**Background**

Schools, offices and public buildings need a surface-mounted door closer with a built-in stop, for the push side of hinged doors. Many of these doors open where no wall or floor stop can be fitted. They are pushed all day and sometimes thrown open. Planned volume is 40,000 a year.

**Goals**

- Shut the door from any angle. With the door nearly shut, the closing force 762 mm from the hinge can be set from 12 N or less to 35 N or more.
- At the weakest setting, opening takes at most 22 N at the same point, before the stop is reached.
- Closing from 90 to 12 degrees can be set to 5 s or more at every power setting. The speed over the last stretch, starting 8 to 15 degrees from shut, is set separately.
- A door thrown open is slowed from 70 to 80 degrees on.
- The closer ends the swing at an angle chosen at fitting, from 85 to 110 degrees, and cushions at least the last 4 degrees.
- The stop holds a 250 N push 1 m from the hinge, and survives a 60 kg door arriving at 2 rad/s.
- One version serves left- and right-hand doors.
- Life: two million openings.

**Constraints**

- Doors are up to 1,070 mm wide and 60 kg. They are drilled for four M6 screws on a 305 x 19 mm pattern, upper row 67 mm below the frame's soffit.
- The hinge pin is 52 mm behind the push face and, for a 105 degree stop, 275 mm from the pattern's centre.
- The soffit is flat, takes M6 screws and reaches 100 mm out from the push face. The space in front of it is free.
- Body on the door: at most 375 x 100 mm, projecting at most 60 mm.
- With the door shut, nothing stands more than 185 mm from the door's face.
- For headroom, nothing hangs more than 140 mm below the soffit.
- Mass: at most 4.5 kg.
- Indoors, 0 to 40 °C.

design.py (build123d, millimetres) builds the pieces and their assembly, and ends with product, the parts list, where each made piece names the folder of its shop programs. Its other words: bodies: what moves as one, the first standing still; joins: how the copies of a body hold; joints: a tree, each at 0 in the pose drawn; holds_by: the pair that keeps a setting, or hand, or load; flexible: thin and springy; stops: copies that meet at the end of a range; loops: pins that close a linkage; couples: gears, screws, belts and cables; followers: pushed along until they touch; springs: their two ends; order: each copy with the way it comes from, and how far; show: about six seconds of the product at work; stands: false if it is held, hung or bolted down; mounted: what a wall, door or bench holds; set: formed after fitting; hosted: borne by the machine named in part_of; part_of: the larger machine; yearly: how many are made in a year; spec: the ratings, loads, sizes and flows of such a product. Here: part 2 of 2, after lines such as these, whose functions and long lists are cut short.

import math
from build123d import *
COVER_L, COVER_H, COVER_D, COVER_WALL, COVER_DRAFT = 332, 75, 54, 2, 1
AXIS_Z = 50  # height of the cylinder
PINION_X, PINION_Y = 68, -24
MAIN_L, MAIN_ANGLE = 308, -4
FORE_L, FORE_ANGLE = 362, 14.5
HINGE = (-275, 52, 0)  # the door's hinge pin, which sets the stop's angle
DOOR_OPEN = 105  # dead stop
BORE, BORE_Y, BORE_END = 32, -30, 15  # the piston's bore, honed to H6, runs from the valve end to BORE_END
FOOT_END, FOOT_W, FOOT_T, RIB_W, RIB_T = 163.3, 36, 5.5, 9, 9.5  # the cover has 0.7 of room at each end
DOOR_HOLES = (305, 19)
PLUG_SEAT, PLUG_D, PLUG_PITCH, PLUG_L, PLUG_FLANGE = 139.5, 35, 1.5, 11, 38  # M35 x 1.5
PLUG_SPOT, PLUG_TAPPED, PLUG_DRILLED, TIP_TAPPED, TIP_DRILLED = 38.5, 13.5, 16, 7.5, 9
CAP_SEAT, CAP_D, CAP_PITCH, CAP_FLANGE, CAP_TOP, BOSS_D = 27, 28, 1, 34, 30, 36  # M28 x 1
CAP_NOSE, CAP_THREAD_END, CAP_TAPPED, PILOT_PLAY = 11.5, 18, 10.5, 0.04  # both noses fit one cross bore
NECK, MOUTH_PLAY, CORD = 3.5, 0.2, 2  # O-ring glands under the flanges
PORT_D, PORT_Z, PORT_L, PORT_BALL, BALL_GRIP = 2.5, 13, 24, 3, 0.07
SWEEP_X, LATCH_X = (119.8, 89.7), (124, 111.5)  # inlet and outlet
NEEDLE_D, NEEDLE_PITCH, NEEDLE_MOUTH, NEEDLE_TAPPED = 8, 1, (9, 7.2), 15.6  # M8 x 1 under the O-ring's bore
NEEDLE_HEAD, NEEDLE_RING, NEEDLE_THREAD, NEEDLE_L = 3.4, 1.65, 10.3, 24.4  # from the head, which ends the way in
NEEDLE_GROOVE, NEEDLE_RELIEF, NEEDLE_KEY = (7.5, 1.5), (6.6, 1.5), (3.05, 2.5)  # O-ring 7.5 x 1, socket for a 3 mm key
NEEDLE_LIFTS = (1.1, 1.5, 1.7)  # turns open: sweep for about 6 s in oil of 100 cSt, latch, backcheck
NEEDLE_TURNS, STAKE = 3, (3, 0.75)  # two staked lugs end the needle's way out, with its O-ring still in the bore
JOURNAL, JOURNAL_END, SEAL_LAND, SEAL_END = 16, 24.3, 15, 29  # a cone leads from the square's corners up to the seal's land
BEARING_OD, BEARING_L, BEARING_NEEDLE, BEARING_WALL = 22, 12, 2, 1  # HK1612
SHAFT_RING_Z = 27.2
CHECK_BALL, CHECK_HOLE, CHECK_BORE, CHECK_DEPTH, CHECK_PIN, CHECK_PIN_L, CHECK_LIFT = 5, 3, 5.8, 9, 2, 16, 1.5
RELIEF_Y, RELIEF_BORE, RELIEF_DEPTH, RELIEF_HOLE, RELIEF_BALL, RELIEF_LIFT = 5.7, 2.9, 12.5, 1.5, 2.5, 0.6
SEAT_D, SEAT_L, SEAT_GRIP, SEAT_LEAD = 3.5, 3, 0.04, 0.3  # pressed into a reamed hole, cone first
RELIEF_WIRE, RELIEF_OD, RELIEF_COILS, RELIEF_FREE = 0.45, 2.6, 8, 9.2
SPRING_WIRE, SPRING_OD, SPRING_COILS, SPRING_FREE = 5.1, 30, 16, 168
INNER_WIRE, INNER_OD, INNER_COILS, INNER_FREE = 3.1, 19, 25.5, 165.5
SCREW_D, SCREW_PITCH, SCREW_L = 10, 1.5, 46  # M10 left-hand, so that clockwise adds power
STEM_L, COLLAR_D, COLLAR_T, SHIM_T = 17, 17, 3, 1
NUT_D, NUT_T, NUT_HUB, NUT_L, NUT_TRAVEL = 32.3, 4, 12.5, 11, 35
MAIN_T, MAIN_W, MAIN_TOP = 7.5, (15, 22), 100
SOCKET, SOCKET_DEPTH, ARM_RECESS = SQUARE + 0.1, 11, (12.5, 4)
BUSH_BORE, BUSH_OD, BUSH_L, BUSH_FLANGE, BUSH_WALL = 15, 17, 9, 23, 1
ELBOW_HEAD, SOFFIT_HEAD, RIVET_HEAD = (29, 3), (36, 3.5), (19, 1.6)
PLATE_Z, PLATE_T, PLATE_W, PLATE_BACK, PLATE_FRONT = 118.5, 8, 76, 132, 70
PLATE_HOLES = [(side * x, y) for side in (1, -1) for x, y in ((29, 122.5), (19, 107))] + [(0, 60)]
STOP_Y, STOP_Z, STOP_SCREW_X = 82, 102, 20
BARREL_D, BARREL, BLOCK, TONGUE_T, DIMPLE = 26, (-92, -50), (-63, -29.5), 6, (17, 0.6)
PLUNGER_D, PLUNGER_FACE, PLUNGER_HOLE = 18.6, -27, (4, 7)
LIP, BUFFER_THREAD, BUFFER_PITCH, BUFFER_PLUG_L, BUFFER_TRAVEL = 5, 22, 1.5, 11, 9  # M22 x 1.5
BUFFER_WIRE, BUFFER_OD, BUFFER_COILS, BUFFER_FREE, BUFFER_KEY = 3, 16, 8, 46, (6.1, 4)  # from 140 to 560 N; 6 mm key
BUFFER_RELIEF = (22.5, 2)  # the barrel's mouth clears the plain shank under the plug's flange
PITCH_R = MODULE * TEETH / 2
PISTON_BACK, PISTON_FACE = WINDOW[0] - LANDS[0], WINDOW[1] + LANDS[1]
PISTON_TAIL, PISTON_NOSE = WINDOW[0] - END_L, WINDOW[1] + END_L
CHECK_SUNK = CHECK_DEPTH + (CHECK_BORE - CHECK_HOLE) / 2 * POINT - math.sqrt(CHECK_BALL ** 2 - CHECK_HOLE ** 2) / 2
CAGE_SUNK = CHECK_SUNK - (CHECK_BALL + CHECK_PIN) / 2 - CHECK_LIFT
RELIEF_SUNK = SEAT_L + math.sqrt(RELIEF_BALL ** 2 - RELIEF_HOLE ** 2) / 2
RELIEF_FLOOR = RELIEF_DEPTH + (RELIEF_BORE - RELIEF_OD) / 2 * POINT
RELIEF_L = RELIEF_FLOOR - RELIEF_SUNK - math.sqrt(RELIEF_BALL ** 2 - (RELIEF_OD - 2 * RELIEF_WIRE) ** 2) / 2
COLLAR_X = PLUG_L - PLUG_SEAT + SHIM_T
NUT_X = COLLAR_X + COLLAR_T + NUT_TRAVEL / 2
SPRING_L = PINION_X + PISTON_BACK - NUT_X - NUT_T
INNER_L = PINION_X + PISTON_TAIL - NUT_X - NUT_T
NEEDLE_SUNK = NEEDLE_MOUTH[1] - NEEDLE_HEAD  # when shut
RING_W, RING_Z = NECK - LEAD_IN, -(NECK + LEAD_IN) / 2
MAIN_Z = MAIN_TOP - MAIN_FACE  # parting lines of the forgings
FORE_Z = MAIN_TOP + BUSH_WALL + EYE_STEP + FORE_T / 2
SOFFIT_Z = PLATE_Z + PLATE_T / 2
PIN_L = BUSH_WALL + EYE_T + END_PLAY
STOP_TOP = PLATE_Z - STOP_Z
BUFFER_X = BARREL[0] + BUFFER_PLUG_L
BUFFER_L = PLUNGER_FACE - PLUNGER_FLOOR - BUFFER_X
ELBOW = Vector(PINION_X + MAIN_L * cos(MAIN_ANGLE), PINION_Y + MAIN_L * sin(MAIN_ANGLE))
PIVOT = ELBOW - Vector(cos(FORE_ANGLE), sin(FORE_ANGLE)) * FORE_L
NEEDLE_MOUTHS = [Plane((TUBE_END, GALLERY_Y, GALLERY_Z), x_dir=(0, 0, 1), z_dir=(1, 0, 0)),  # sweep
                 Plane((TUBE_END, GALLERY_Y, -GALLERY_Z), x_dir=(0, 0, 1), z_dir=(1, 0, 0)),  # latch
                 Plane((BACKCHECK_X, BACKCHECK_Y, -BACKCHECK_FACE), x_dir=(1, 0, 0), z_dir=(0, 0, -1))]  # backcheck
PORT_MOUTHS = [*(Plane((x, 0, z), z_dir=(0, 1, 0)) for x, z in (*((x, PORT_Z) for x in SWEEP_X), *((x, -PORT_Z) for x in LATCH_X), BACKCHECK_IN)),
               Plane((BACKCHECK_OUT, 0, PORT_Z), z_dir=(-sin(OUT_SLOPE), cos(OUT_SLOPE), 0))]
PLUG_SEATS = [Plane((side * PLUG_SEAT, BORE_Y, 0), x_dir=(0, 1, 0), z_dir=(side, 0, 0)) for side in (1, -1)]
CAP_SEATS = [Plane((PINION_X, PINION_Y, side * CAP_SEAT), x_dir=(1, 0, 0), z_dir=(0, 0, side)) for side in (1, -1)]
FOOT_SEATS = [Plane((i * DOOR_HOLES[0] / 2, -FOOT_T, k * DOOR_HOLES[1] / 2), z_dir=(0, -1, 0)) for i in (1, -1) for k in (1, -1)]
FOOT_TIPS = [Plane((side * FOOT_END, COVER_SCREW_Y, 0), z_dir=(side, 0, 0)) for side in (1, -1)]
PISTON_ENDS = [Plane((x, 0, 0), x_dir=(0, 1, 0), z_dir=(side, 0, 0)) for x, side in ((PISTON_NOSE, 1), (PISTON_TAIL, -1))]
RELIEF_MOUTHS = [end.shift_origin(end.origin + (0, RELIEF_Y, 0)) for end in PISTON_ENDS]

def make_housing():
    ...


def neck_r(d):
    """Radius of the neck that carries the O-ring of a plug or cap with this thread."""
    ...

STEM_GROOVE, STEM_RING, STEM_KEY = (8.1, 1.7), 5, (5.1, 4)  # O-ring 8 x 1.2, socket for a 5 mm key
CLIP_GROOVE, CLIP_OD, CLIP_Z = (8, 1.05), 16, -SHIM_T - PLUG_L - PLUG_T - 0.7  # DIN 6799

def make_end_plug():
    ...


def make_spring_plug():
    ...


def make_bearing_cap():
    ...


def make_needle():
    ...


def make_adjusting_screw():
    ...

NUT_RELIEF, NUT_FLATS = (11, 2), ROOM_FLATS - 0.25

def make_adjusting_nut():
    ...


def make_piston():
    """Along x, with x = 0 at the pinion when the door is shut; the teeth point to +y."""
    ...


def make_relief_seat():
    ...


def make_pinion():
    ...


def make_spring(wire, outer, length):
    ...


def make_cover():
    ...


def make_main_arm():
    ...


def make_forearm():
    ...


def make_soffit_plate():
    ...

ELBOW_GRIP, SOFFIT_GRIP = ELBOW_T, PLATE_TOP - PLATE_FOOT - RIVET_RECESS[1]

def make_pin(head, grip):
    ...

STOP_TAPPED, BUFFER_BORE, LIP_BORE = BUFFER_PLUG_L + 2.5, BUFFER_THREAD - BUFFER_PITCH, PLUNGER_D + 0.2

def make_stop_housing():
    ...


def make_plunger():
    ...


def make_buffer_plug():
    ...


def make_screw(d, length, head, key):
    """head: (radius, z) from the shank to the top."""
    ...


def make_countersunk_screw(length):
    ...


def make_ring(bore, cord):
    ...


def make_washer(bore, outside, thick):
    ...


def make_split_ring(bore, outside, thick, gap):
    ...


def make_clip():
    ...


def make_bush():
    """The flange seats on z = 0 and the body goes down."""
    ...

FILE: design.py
def make_bearing_cup():
    with BuildPart() as cup:
        Cylinder(BEARING_OD / 2, BEARING_L)
        fillet(cup.edges().filter_by(GeomType.CIRCLE), 0.8 * BEARING_WALL)
        Cylinder(BEARING_OD / 2 - BEARING_WALL, BEARING_L - 2 * BEARING_WALL, mode=Mode.SUBTRACT)
        Cylinder(JOURNAL / 2 + 0.2 * BEARING_NEEDLE, BEARING_L, mode=Mode.SUBTRACT)
    return cup.part

def make_bearing_needles():
    middle, room = (JOURNAL + BEARING_NEEDLE) / 2, BEARING_L - 2 * BEARING_WALL
    with BuildPart() as needles:
        Cylinder(middle + 0.25 * BEARING_NEEDLE, room - 0.2)
        Cylinder(middle - 0.2 * BEARING_NEEDLE, room, mode=Mode.SUBTRACT)
        with PolarLocations(middle, 22):
            Cylinder(BEARING_NEEDLE / 2 - 0.01, room - 1.4)
    return needles.part


# ---------------------------------------------------------------- places

BODY = Pos(0, 0, AXIS_Z)
CYLINDER = Pos(0, BORE_Y, AXIS_Z)
ALONG_X = Plane.YZ.location
FLIP = Rot(180, 0, 0)
PLUGS, CAPS = [BODY * p.location for p in PLUG_SEATS], [BODY * p.location for p in CAP_SEATS]
NEEDLES = [BODY * p.offset(lift - NEEDLE_SUNK).location for p, lift in zip(NEEDLE_MOUTHS, NEEDLE_LIFTS)]
PISTON = CYLINDER * Pos(PINION_X, 0, 0)
CHECKS, RELIEFS = [PISTON * p.location for p in PISTON_ENDS], [PISTON * p.location for p in RELIEF_MOUTHS]
STOP = Pos(PIVOT.X, PIVOT.Y + STOP_Y, STOP_Z)
HUB = Pos(PINION_X, PINION_Y, MAIN_Z + MAIN_T / 2 - ARM_RECESS[1])

if __name__ == "__main__":
    bearing = Pos(0, 0, CAP_NOSE + 0.3 + BEARING_L / 2 - CAP_SEAT)
    cap, cup, rollers, needle, bush = make_bearing_cap(), make_bearing_cup(), make_bearing_needles(), make_needle(), make_bush()
    fixing_screw, stop_screw = make_countersunk_screw(20), make_countersunk_screw(12)
    cover_screw = make_screw(3, 8, [(1.5, 0), (2.8, 0), (2.8, 1.1), (2.4, 1.9), (1.6, 2.4)], None)
    seat, relief_spring = make_relief_seat(), make_spring(RELIEF_WIRE, RELIEF_OD, RELIEF_L)
    arm_screw = make_screw(6, 16, [(3, 0), (5.25, 0), (5.25, 0.5), (4.2, 2.1), (2.4, 3.3)], 4)
    assembly = Compound(children=[
        BODY * make_housing(),  # Housing-1
        Pos(0, 0, COVER_H / 2) * make_cover(),  # Cover-1
        *[BODY * p.offset(COVER_L / 2 - FOOT_END - 0.05).location * cover_screw for p in FOOT_TIPS],  # Cover screw
        *[BODY * p.location * fixing_screw for p in FOOT_SEATS],  # Door screw
        *[BODY * p.offset(-0.4 - PORT_BALL / 2).location * Sphere(PORT_BALL / 2) for p in PORT_MOUTHS],  # Port ball
        *[p * needle for p in NEEDLES],  # Valve needle
        *[p * Pos(0, 0, -NEEDLE_RING) * make_ring(NEEDLE_GROOVE[0], 1) for p in NEEDLES],  # Needle O-ring
        PLUGS[0] * make_end_plug(),  # End plug-1
        PLUGS[1] * make_spring_plug(),  # Spring plug-1
        *[p * Pos(0, 0, RING_Z) * make_ring(2 * neck_r(PLUG_D), CORD) for p in PLUGS],  # Plug O-ring
        *[p * cap for p in CAPS],  # Bearing cap
        *[p * Pos(0, 0, RING_Z) * make_ring(2 * neck_r(CAP_D), CORD) for p in CAPS],  # Cap O-ring
        *[p * Pos(0, 0, SHAFT_RING_Z - CAP_SEAT) * make_ring(SEAL_LAND, CORD) for p in CAPS],  # Shaft O-ring
        *[p * bearing * cup for p in CAPS],  # Bearing cup
        *[p * bearing * rollers for p in CAPS],  # Bearing needles
        Pos(PINION_X, PINION_Y, AXIS_Z) * Rot(0, 0, MAIN_ANGLE - 90) * make_pinion(),  # Pinion-1
        PISTON * make_piston(),  # Piston-1
        *[p * Pos(0, 0, -CHECK_SUNK) * Sphere(CHECK_BALL / 2) for p in CHECKS],  # Check ball
        *[p * Pos(0, CHECK_PIN_L / 2, -CAGE_SUNK) * Rot(90, 0, 0) * make_spring(0.4, CHECK_PIN, CHECK_PIN_L) for p in CHECKS],  # Cage pin
        *[p * Pos(0, 0, -SEAT_L) * seat for p in RELIEFS],  # Relief seat
        *[p * Pos(0, 0, -RELIEF_SUNK) * Sphere(RELIEF_BALL / 2) for p in RELIEFS],  # Relief ball
        *[p * Pos(0, 0, -RELIEF_FLOOR) * relief_spring for p in RELIEFS],  # Relief spring
        CYLINDER * Pos(NUT_X + NUT_T, 0, 0) * ALONG_X * make_spring(SPRING_WIRE, SPRING_OD, SPRING_L),  # Closing spring-1
        CYLINDER * Pos(NUT_X + NUT_T, 0, 0) * ALONG_X * make_spring(INNER_WIRE, INNER_OD, INNER_L),  # Inner closing spring-1
        CYLINDER * Pos(NUT_X, 0, 0) * ALONG_X * Rot(0, 0, 90) * make_adjusting_nut(),  # Adjusting nut-1

        CYLINDER * Pos(COLLAR_X, 0, 0) * ALONG_X * make_adjusting_screw(),  # Adjusting screw-1
        CYLINDER * Pos(COLLAR_X - STEM_RING, 0, 0) * ALONG_X * make_ring(8, 1.2),  # Adjuster O-ring-1
        CYLINDER * Pos(COLLAR_X + CLIP_Z - 0.5, 0, 0) * ALONG_X * make_clip(),  # Adjuster clip-1
        CYLINDER * Pos(COLLAR_X - SHIM_T, 0, 0) * ALONG_X * make_washer(SCREW_D, 16, SHIM_T),  # Thrust washer-1
        Pos(PINION_X, PINION_Y, MAIN_Z) * Rot(0, 0, MAIN_ANGLE) * make_main_arm(),  # Main arm-1
        HUB * make_split_ring(6.8, 11.8, 1.6, 0.4),  # Arm washer-1
        HUB * Pos(0, 0, 1.6) * arm_screw,  # Arm screw-1
        Pos(PIVOT.X, PIVOT.Y, FORE_Z) * Rot(0, 0, FORE_ANGLE) * make_forearm(),  # Forearm-1
        *[Pos(p.X, p.Y, MAIN_TOP + BUSH_WALL) * FLIP * bush for p in (PIVOT, ELBOW)],  # Bush
        Pos(ELBOW.X, ELBOW.Y, MAIN_TOP + PIN_L) * FLIP * make_pin(ELBOW_HEAD, ELBOW_GRIP),  # Elbow pin-1
        Pos(PIVOT.X, PIVOT.Y, MAIN_TOP) * make_pin(SOFFIT_HEAD, SOFFIT_GRIP),  # Soffit pin-1
        Pos(PIVOT.X, PIVOT.Y, SOFFIT_Z) * make_soffit_plate(),  # Soffit plate-1
        *[Pos(PIVOT.X + x, PIVOT.Y + y, PLATE_Z) * FLIP * fixing_screw for x, y in PLATE_HOLES],  # Frame screw
        STOP * make_stop_housing(),  # Stop housing-1
        *[STOP * Pos(side * STOP_SCREW_X, 0, STOP_TOP - TONGUE_T) * FLIP * stop_screw for side in (1, -1)],  # Stop screw
        STOP * Pos(PLUNGER_FACE, 0, 0) * Rot(0, 90, 0) * make_plunger(),  # Plunger-1
        STOP * Pos(BUFFER_X, 0, 0) * ALONG_X * make_spring(BUFFER_WIRE, BUFFER_OD, BUFFER_L),  # Buffer spring-1
        STOP * Pos(BARREL[0], 0, 0) * Rot(0, -90, 0) * make_buffer_plug(),  # Buffer plug-1
    ])


def copies(name, count):
    return [f"{name}-{k + 1}" for k in range(count)]


def at(place, z=0):
    return list((place * Pos(0, 0, z)).position)


def out(place):
    return list(place.z_axis.direction)


def thread(male, d, pitch, start, end):
    return {"male": male, "d": d, "pitch": pitch, "from": list(start), "to": list(end)}


def port_thread(mouth, d, pitch, start, end):
    return thread(False, d, pitch, at(mouth.location, -start), at(mouth.location, -end))


def made(folder, material, finish, *threads):
    return {"folder": folder, "material": material, "finish": finish, **({"threads": list(threads)} if threads else {})}


def put(names, way, travel):
    return {"put": names if isinstance(names, list) else [names], "from": list(way), "travel": travel}


def ring(bore, cord):
    return {"bought": f"ORING {bore:g}x{cord:g}", "material": "rubber NBR"}


PAINT, ZINC = "#c4c5c7 paint", "zinc steel"
X, Y, Z, MINUS_X, MINUS_Y, MINUS_Z = (1, 0, 0), (0, 1, 0), (0, 0, 1), (-1, 0, 0), (0, -1, 0), (0, 0, -1)
PLUG_THREAD = thread(True, PLUG_D, PLUG_PITCH, (0, 0, -PLUG_L), (0, 0, -NECK))
BEARING = "drawn cup needle bearing HK1612, 16 x 22 x 12"
VALVES = ("sweep", "latch", "backcheck")
SHUT = {name: -360 * lift for name, lift in zip(VALVES, NEEDLE_LIFTS)}
OPEN = {name: turn + 360 * NEEDLE_TURNS for name, turn in SHUT.items()}
PINION_AT, CYLINDER_AT = [PINION_X, PINION_Y, AXIS_Z], [0, BORE_Y, AXIS_Z]
PORT_BALLS = copies("Port ball", len(PORT_MOUTHS))
BODY_STEPS = [
    {"put": ["Housing-1"]},
    put(PORT_BALLS[:-1], Y, 10),
    put(PORT_BALLS[-1], PORT_MOUTHS[-1].z_dir, 10),
    {"group": "piston", "steps": [
        {"put": ["Piston-1"]},
        *[step for k, way in ((1, X), (2, MINUS_X)) for step in (
            put(f"Check ball-{k}", way, 15), put(f"Cage pin-{k}", Z, 30),
            put(f"Relief spring-{k}", way, 15), put(f"Relief ball-{k}", way, 10), put(f"Relief seat-{k}", way, 10))]]},
    put("@piston", X, 130),
    put("Pinion-1", Z, 80),
    *[step for k, way in ((1, Z), (2, MINUS_Z)) for step in (
        {"group": f"cap {k}", "steps": [{"put": [f"Bearing cap-{k}"]}, put(f"Shaft O-ring-{k}", way, 10), put(f"Cap O-ring-{k}", -Vector(way), 20),
                                        put([f"Bearing cup-{k}", f"Bearing needles-{k}"], -Vector(way), 20)]},
        put(f"@cap {k}", way, 35))],
    {"group": "end plug", "steps": [{"put": ["End plug-1"]}, put("Plug O-ring-1", MINUS_X, 15)]},
    put("@end plug", X, 40),
    *[step for k, p in enumerate(NEEDLES, 1) for step in (
        {"group": f"needle {k}", "steps": [{"put": [f"Valve needle-{k}"]}, put(f"Needle O-ring-{k}", -Vector(out(p)), 25)]},
        put(f"@needle {k}", out(p), 60))],
    put("Closing spring-1", MINUS_X, 210),
    put("Inner closing spring-1", MINUS_X, 210),
    {"group": "adjuster", "steps": [{"put": ["Adjusting screw-1"]}, put("Adjusting nut-1", X, 40), put("Thrust washer-1", MINUS_X, 20),
                                    put("Adjuster O-ring-1", MINUS_X, 15), put("Spring plug-1", MINUS_X, 25),
                                    put("Adjuster clip-1", MINUS_Y, 15), put("Plug O-ring-2", X, 70)]},
    put("@adjuster", MINUS_X, 80),
]
ARM_STEPS = [
    {"put": ["Forearm-1"]}, put(copies("Bush", 2), MINUS_Z, 15),
    put("Main arm-1", MINUS_Z, 20), put("Elbow pin-1", Z, 35),
    put("Soffit plate-1", Z, 20), put("Soffit pin-1", MINUS_Z, 40),
    {"group": "stop", "steps": [{"put": ["Stop housing-1"]}, put("Plunger-1", MINUS_X, 75), put("Buffer spring-1", MINUS_X, 45),
                                put("Buffer plug-1", MINUS_X, 15)]},
    put("@stop", MINUS_Z, 12), put(copies("Stop screw", 2), MINUS_Z, 35),
]

product = {
    "name": "Door closer with parallel arm and spring stop",
    "yearly": 40000,
    "part_of": "hinged door in its frame",
    "stands": False,
    # Door and frame are not drawn. The plate is fast to the frame; the housing is screwed to the leaf and swings with it
    "mounted": ["Soffit plate-1", *copies("Frame screw", 5)],
    "pieces": {
        # The housing is filled with oil of 100 cSt, purged, with 2.5% of air left for its expansion; the oil is no piece
        "Housing": {**made("housing", "aluminium A380", PAINT,
                           *[port_thread(p, PLUG_D, PLUG_PITCH, NECK, PLUG_TAPPED) for p in PLUG_SEATS],
                           *[port_thread(p, CAP_D, CAP_PITCH, NECK, CAP_TAPPED) for p in CAP_SEATS],
                           *[port_thread(p, NEEDLE_D, NEEDLE_PITCH, NEEDLE_MOUTH[1], NEEDLE_TAPPED) for p in NEEDLE_MOUTHS]), "set": True},
        "Cover": made("cover", "ABS", PAINT),
        "Valve needle": made("needle", "brass C360", "brass",
                             thread(True, NEEDLE_D, NEEDLE_PITCH, (0, 0, -NEEDLE_THREAD), (0, 0, -NEEDLE_HEAD - NEEDLE_RELIEF[1]))),
        "End plug": made("end_plug", "aluminium 6061-T6", "aluminium", PLUG_THREAD),
        "Spring plug": made("spring_plug", "aluminium 6061-T6", "aluminium", PLUG_THREAD),
        "Bearing cap": made("bearing_cap", "free-cutting steel 11SMnPb30", ZINC,
                            thread(True, CAP_D, CAP_PITCH, (0, 0, CAP_THREAD_END - CAP_SEAT), (0, 0, -NECK))),
        "Pinion": made("pinion", "case-hardening steel 16MnCr5", "bright steel"),
        "Piston": made("piston", "steel C45", "bright steel"),
        "Relief seat": made("relief_seat", "brass C360", "brass"),
        "Relief spring": made("relief_spring", "spring steel", "oiled spring steel"),
        "Closing spring": made("closing_spring", "spring steel", "oiled spring steel"),  # both of chrome-silicon wire, shot-peened and preset
        "Inner closing spring": made("inner_spring", "spring steel", "oiled spring steel"),
        "Adjusting nut": made("adjusting_nut", "cold-heading steel C10C", "bright steel",
                              thread(False, SCREW_D, SCREW_PITCH, (0, 0, NUT_RELIEF[1]), (0, 0, NUT_L))),
        "Adjusting screw": made("adjusting_screw", "bolt steel 23MnB4", ZINC,
                                thread(True, SCREW_D, SCREW_PITCH, (0, 0, COLLAR_T + SCREW_PITCH), (0, 0, COLLAR_T + SCREW_L))),
        "Main arm": made("main_arm", "steel C45", PAINT),
        "Forearm": made("forearm", "steel C45", PAINT),
        "Soffit plate": made("soffit_plate", "steel C45", PAINT),
        "Elbow pin": {**made("elbow_pin", "cold-heading steel C10C", ZINC), "set": True},
        "Soffit pin": {**made("soffit_pin", "cold-heading steel C10C", ZINC), "set": True},
        "Stop housing": made("stop_housing", "alloy steel 42CrMo4", PAINT,
                             thread(False, BUFFER_THREAD, BUFFER_PITCH, (BARREL[0] + BUFFER_RELIEF[1], 0, 0), (BARREL[0] + STOP_TAPPED, 0, 0))),
        "Plunger": made("plunger", "cold-heading steel C10C", ZINC),
        "Buffer spring": made("buffer_spring", "spring steel", "oiled spring steel"),  # of chrome-silicon wire, shot-peened and preset
        "Buffer plug": made("buffer_plug", "cold-heading steel C10C", ZINC, thread(True, BUFFER_THREAD, BUFFER_PITCH, (0, 0, -BUFFER_PLUG_L), (0, 0, -BUFFER_PITCH))),
        "Bearing cup": {"bought": BEARING, "material": "case-hardened sheet steel", "finish": "bright steel", "grams": 6.6},
        "Bearing needles": {"bought": BEARING, "material": "bearing steel 100Cr6 needles in a steel cage", "finish": "bright steel", "grams": 5.4},
        "Bush": {"bought": "flanged composite bush 15 x 17 x 9, flange 23", "finish": "tin-plated steel", "grams": 4.81,
                 "material": "mild steel strip with sintered bronze and PTFE lining"},
        "Thrust washer": {"bought": "shim ring 10 x 16 x 1, steel, DIN 988", "material": "spring steel", "finish": "bright steel", "grams": 1},
        "Cage pin": {"bought": "slotted spring pin ISO 8752 2 x 16, heavy duty, 2.82 kN", "material": "spring steel",
                     "finish": "oiled spring steel", "grams": 0.24, "flexible": True},
        "Port ball": {"bought": f"BALL {PORT_BALL}"},
        "Check ball": {"bought": f"BALL {CHECK_BALL}"},
        "Relief ball": {"bought": f"BALL {RELIEF_BALL}"},
        "Needle O-ring": ring(NEEDLE_GROOVE[0], 1),
        "Plug O-ring": ring(2 * neck_r(PLUG_D), CORD),
        "Cap O-ring": ring(2 * neck_r(CAP_D), CORD),
        "Shaft O-ring": ring(SEAL_LAND, CORD),
        "Adjuster O-ring": ring(8, 1.2),
        "Cover screw": {"bought": "ISO7045 M3x8"},
        "Door screw": {"bought": "ISO10642 M6x20", "finish": ZINC, "hosted": True},
        "Frame screw": {"bought": "ISO10642 M6x20", "finish": ZINC, "hosted": True},
        "Stop screw": {"bought": "ISO10642 M6x12", "finish": ZINC},
        "Arm screw": {"bought": "ISO7380 M6x16", "finish": ZINC},
        "Arm washer": {"bought": "spring lock washer M6, DIN 127 B, 6.1 x 11.8 x 1.6", "material": ZINC, "finish": ZINC, "grams": 0.855},
        "Adjuster clip": {"bought": "DIN6799 8"},
    },
    "bodies": {
        "frame": ["Soffit plate-1", "Soffit pin-1", *copies("Frame screw", 5), "Stop housing-1", *copies("Stop screw", 2),
                  "Buffer plug-1", "Buffer spring-1"],
        "closer": ["Housing-1", "Cover-1", *copies("Cover screw", 2), *copies("Door screw", 4), *PORT_BALLS,
                   "End plug-1", "Spring plug-1", *copies("Plug O-ring", 2), *copies("Bearing cap", 2), *copies("Cap O-ring", 2),
                   *copies("Shaft O-ring", 2), *copies("Bearing cup", 2), "Closing spring-1", "Inner closing spring-1", "Thrust washer-1"],
        "main arm": ["Main arm-1", "Pinion-1", "Arm screw-1", "Arm washer-1", "Elbow pin-1", *copies("Bearing needles", 2)],
        "forearm": ["Forearm-1", *copies("Bush", 2)],
        "piston": ["Piston-1", *copies("Cage pin", 2), *copies("Relief seat", 2), *copies("Relief spring", 2)],
        **{f"{kind.lower()} {k}": [f"{kind}-{k}"] for kind in ("Check ball", "Relief ball") for k in (1, 2)},
        "plunger": ["Plunger-1"],
        "adjusting screw": ["Adjusting screw-1", "Adjuster O-ring-1", "Adjuster clip-1"],
        "adjusting nut": ["Adjusting nut-1"],
        **{f"{name} needle": [f"Valve needle-{k}", f"Needle O-ring-{k}"] for k, name in enumerate(VALVES, 1)},
    },
    "joins": [  # plugs, caps, arm screw and stop screws are also locked with thread glue
        *[[ball, "Housing-1", "press"] for ball in PORT_BALLS],
        *[[f"Bearing cup-{k}", f"Bearing cap-{k}", "press"] for k in (1, 2)],
        *[[bush, "Forearm-1", "press"] for bush in copies("Bush", 2)],
        *[[copy, "Piston-1", "press"] for copy in (*copies("Cage pin", 2), *copies("Relief seat", 2))],
        ["Elbow pin-1", "Main arm-1", "stake"],
        ["Soffit pin-1", "Soffit plate-1", "stake"],
    ],
    "joints": [
        # The door's own hinge. The frame ends it at 0; where the closer is mounted sets the dead stop, from 85 to 110 degrees
        {"name": "door", "type": "hinge", "on": "frame", "moves": "closer", "at": HINGE, "axis": Z, "range": [0, DOOR_OPEN], "hosted": True},
        {"name": "pinion", "type": "hinge", "on": "closer", "moves": "main arm", "at": PINION_AT, "axis": Z},
        {"name": "elbow", "type": "hinge", "on": "main arm", "moves": "forearm", "at": [ELBOW.X, ELBOW.Y, FORE_Z], "axis": Z},
        {"name": "piston", "type": "slide", "on": "closer", "moves": "piston", "at": CYLINDER_AT, "axis": X},
        *[{"name": f"check valve {k}", "type": "slide", "on": "piston", "moves": f"check ball {k}", "at": at(p), "axis": out(p),
           "range": [0, CHECK_LIFT], "holds_by": "load"} for k, p in enumerate(CHECKS, 1)],
        *[{"name": f"relief valve {k}", "type": "slide", "on": "piston", "moves": f"relief ball {k}", "at": at(p), "axis": out(p),
           "range": [-RELIEF_LIFT, 0], "holds_by": "load"} for k, p in enumerate(RELIEFS, 1)],
        {"name": "buffer", "type": "slide", "on": "frame", "moves": "plunger", "at": at(STOP), "axis": X, "range": [-BUFFER_TRAVEL, 0]},
        {"name": "power", "type": "hinge", "on": "closer", "moves": "adjusting screw", "at": CYLINDER_AT, "axis": X,
         "range": [side * 180 * NUT_TRAVEL / SCREW_PITCH for side in (-1, 1)], "holds_by": ["Adjusting nut-1", "Adjusting screw-1"]},
        {"name": "preload", "type": "slide", "on": "closer", "moves": "adjusting nut", "at": CYLINDER_AT, "axis": X},
        *[{"name": name, "type": "screw", "on": "closer", "moves": f"{name} needle", "at": at(p), "axis": out(p), "pitch": NEEDLE_PITCH,
           "range": [SHUT[name], OPEN[name]], "holds_by": [f"Needle O-ring-{k}", "Housing-1"]}
          for k, (name, p) in enumerate(zip(VALVES, NEEDLES), 1)],
    ],
    "loops": [{"between": ["forearm", "frame"], "at": [PIVOT.X, PIVOT.Y, FORE_Z], "axis": Z}],
    "couples": [
        {"follows": "piston", "drive": "pinion", "ratio": math.radians(PITCH_R), "between": ["Piston-1", "Pinion-1"]},
        {"follows": "preload", "drive": "power", "ratio": SCREW_PITCH / 360, "left": True, "between": ["Adjusting nut-1", "Adjusting screw-1"]},
    ],
    "followers": [{"joint": "buffer", "between": ["Plunger-1", "Forearm-1"], "toward": 1}],
    "stops": [
        {"joint": "door", "at": DOOR_OPEN, "between": ["Forearm-1", "Plunger-1"]},
        {"joint": "buffer", "at": -BUFFER_TRAVEL, "between": ["Plunger-1", "Buffer plug-1"]},
        {"joint": "buffer", "at": 0, "between": ["Plunger-1", "Stop housing-1"]},
        {"joint": "preload", "at": -NUT_TRAVEL / 2, "between": ["Adjusting nut-1", "Adjusting screw-1"]},
        {"joint": "preload", "at": NUT_TRAVEL / 2, "between": ["Adjusting nut-1", "Housing-1"]},
        *[{"joint": f"check valve {k}", "at": 0, "between": [f"Check ball-{k}", "Piston-1"]} for k in (1, 2)],
        *[{"joint": f"check valve {k}", "at": CHECK_LIFT, "between": [f"Check ball-{k}", f"Cage pin-{k}"]} for k in (1, 2)],
        *[{"joint": f"relief valve {k}", "at": 0, "between": [f"Relief ball-{k}", f"Relief seat-{k}"]} for k in (1, 2)],
        *[{"joint": name, "at": end[name], "between": [f"Valve needle-{k}", "Housing-1"]} for k, name in enumerate(VALVES, 1) for end in (SHUT, OPEN)],
    ],
    "springs": [
        *[{"copy": copy, "from": ["adjusting nut", [NUT_X + NUT_T, BORE_Y, AXIS_Z]], "to": ["piston", [PINION_X + seat, BORE_Y, AXIS_Z]]}
          for copy, seat in (("Closing spring-1", PISTON_BACK), ("Inner closing spring-1", PISTON_TAIL))],
        {"copy": "Buffer spring-1", "from": ["frame", at(STOP * Pos(BUFFER_X, 0, 0))], "to": ["plunger", at(STOP * Pos(BUFFER_X + BUFFER_L, 0, 0))]},
        *[{"copy": f"Relief spring-{k}", "from": ["piston", at(p, -RELIEF_FLOOR)], "to": [f"relief ball {k}", at(p, RELIEF_L - RELIEF_FLOOR)]}
          for k, p in enumerate(RELIEFS, 1)],
    ],
    "order": [  # the pinion is wound 24 degrees to take the arm, and the door is opened to reach the arm and frame screws
        *BODY_STEPS,
        put(copies("Door screw", 4), MINUS_Y, 30),
        {"group": "arms", "steps": ARM_STEPS},
        put("@arms", Z, 20),
        put("Arm washer-1", Z, 10),
        put("Arm screw-1", Z, 20),
        put(copies("Frame screw", 5), MINUS_Z, 25),
        put("Cover-1", MINUS_Y, 60),
        put("Cover screw-1", X, 15),
        put("Cover screw-2", MINUS_X, 15),
    ],
    "spec": {
        "mates": [["Housing-1", f"holes {DOOR_HOLES[0]}"], ["Housing-1", f"holes {DOOR_HOLES[1]}"]],
        "loads": [{"joint": "pinion", "newton_metres": 68}, {"in": "Housing-1", "bar": 50},
                  {"on": "Plunger-1", "newtons": 2500, "way": MINUS_X}],
        "flows": [{"of": "oil", "bar": 37, "in": [PLUG_SEAT - PLUG_L - 2, BORE_Y + 13, AXIS_Z], "out": [SWEEP_X[1] - 3, BORE_Y + 10, AXIS_Z],
                   "open": {"latch": OPEN["latch"]}, "shut": {"latch": SHUT["latch"]}}],
    },
    "show": [{"move": {"door": DOOR_OPEN}, "seconds": 2}, {"move": {"door": 12}, "seconds": 3, "steady": True}, {"move": {"door": 0}, "seconds": 1}],
}
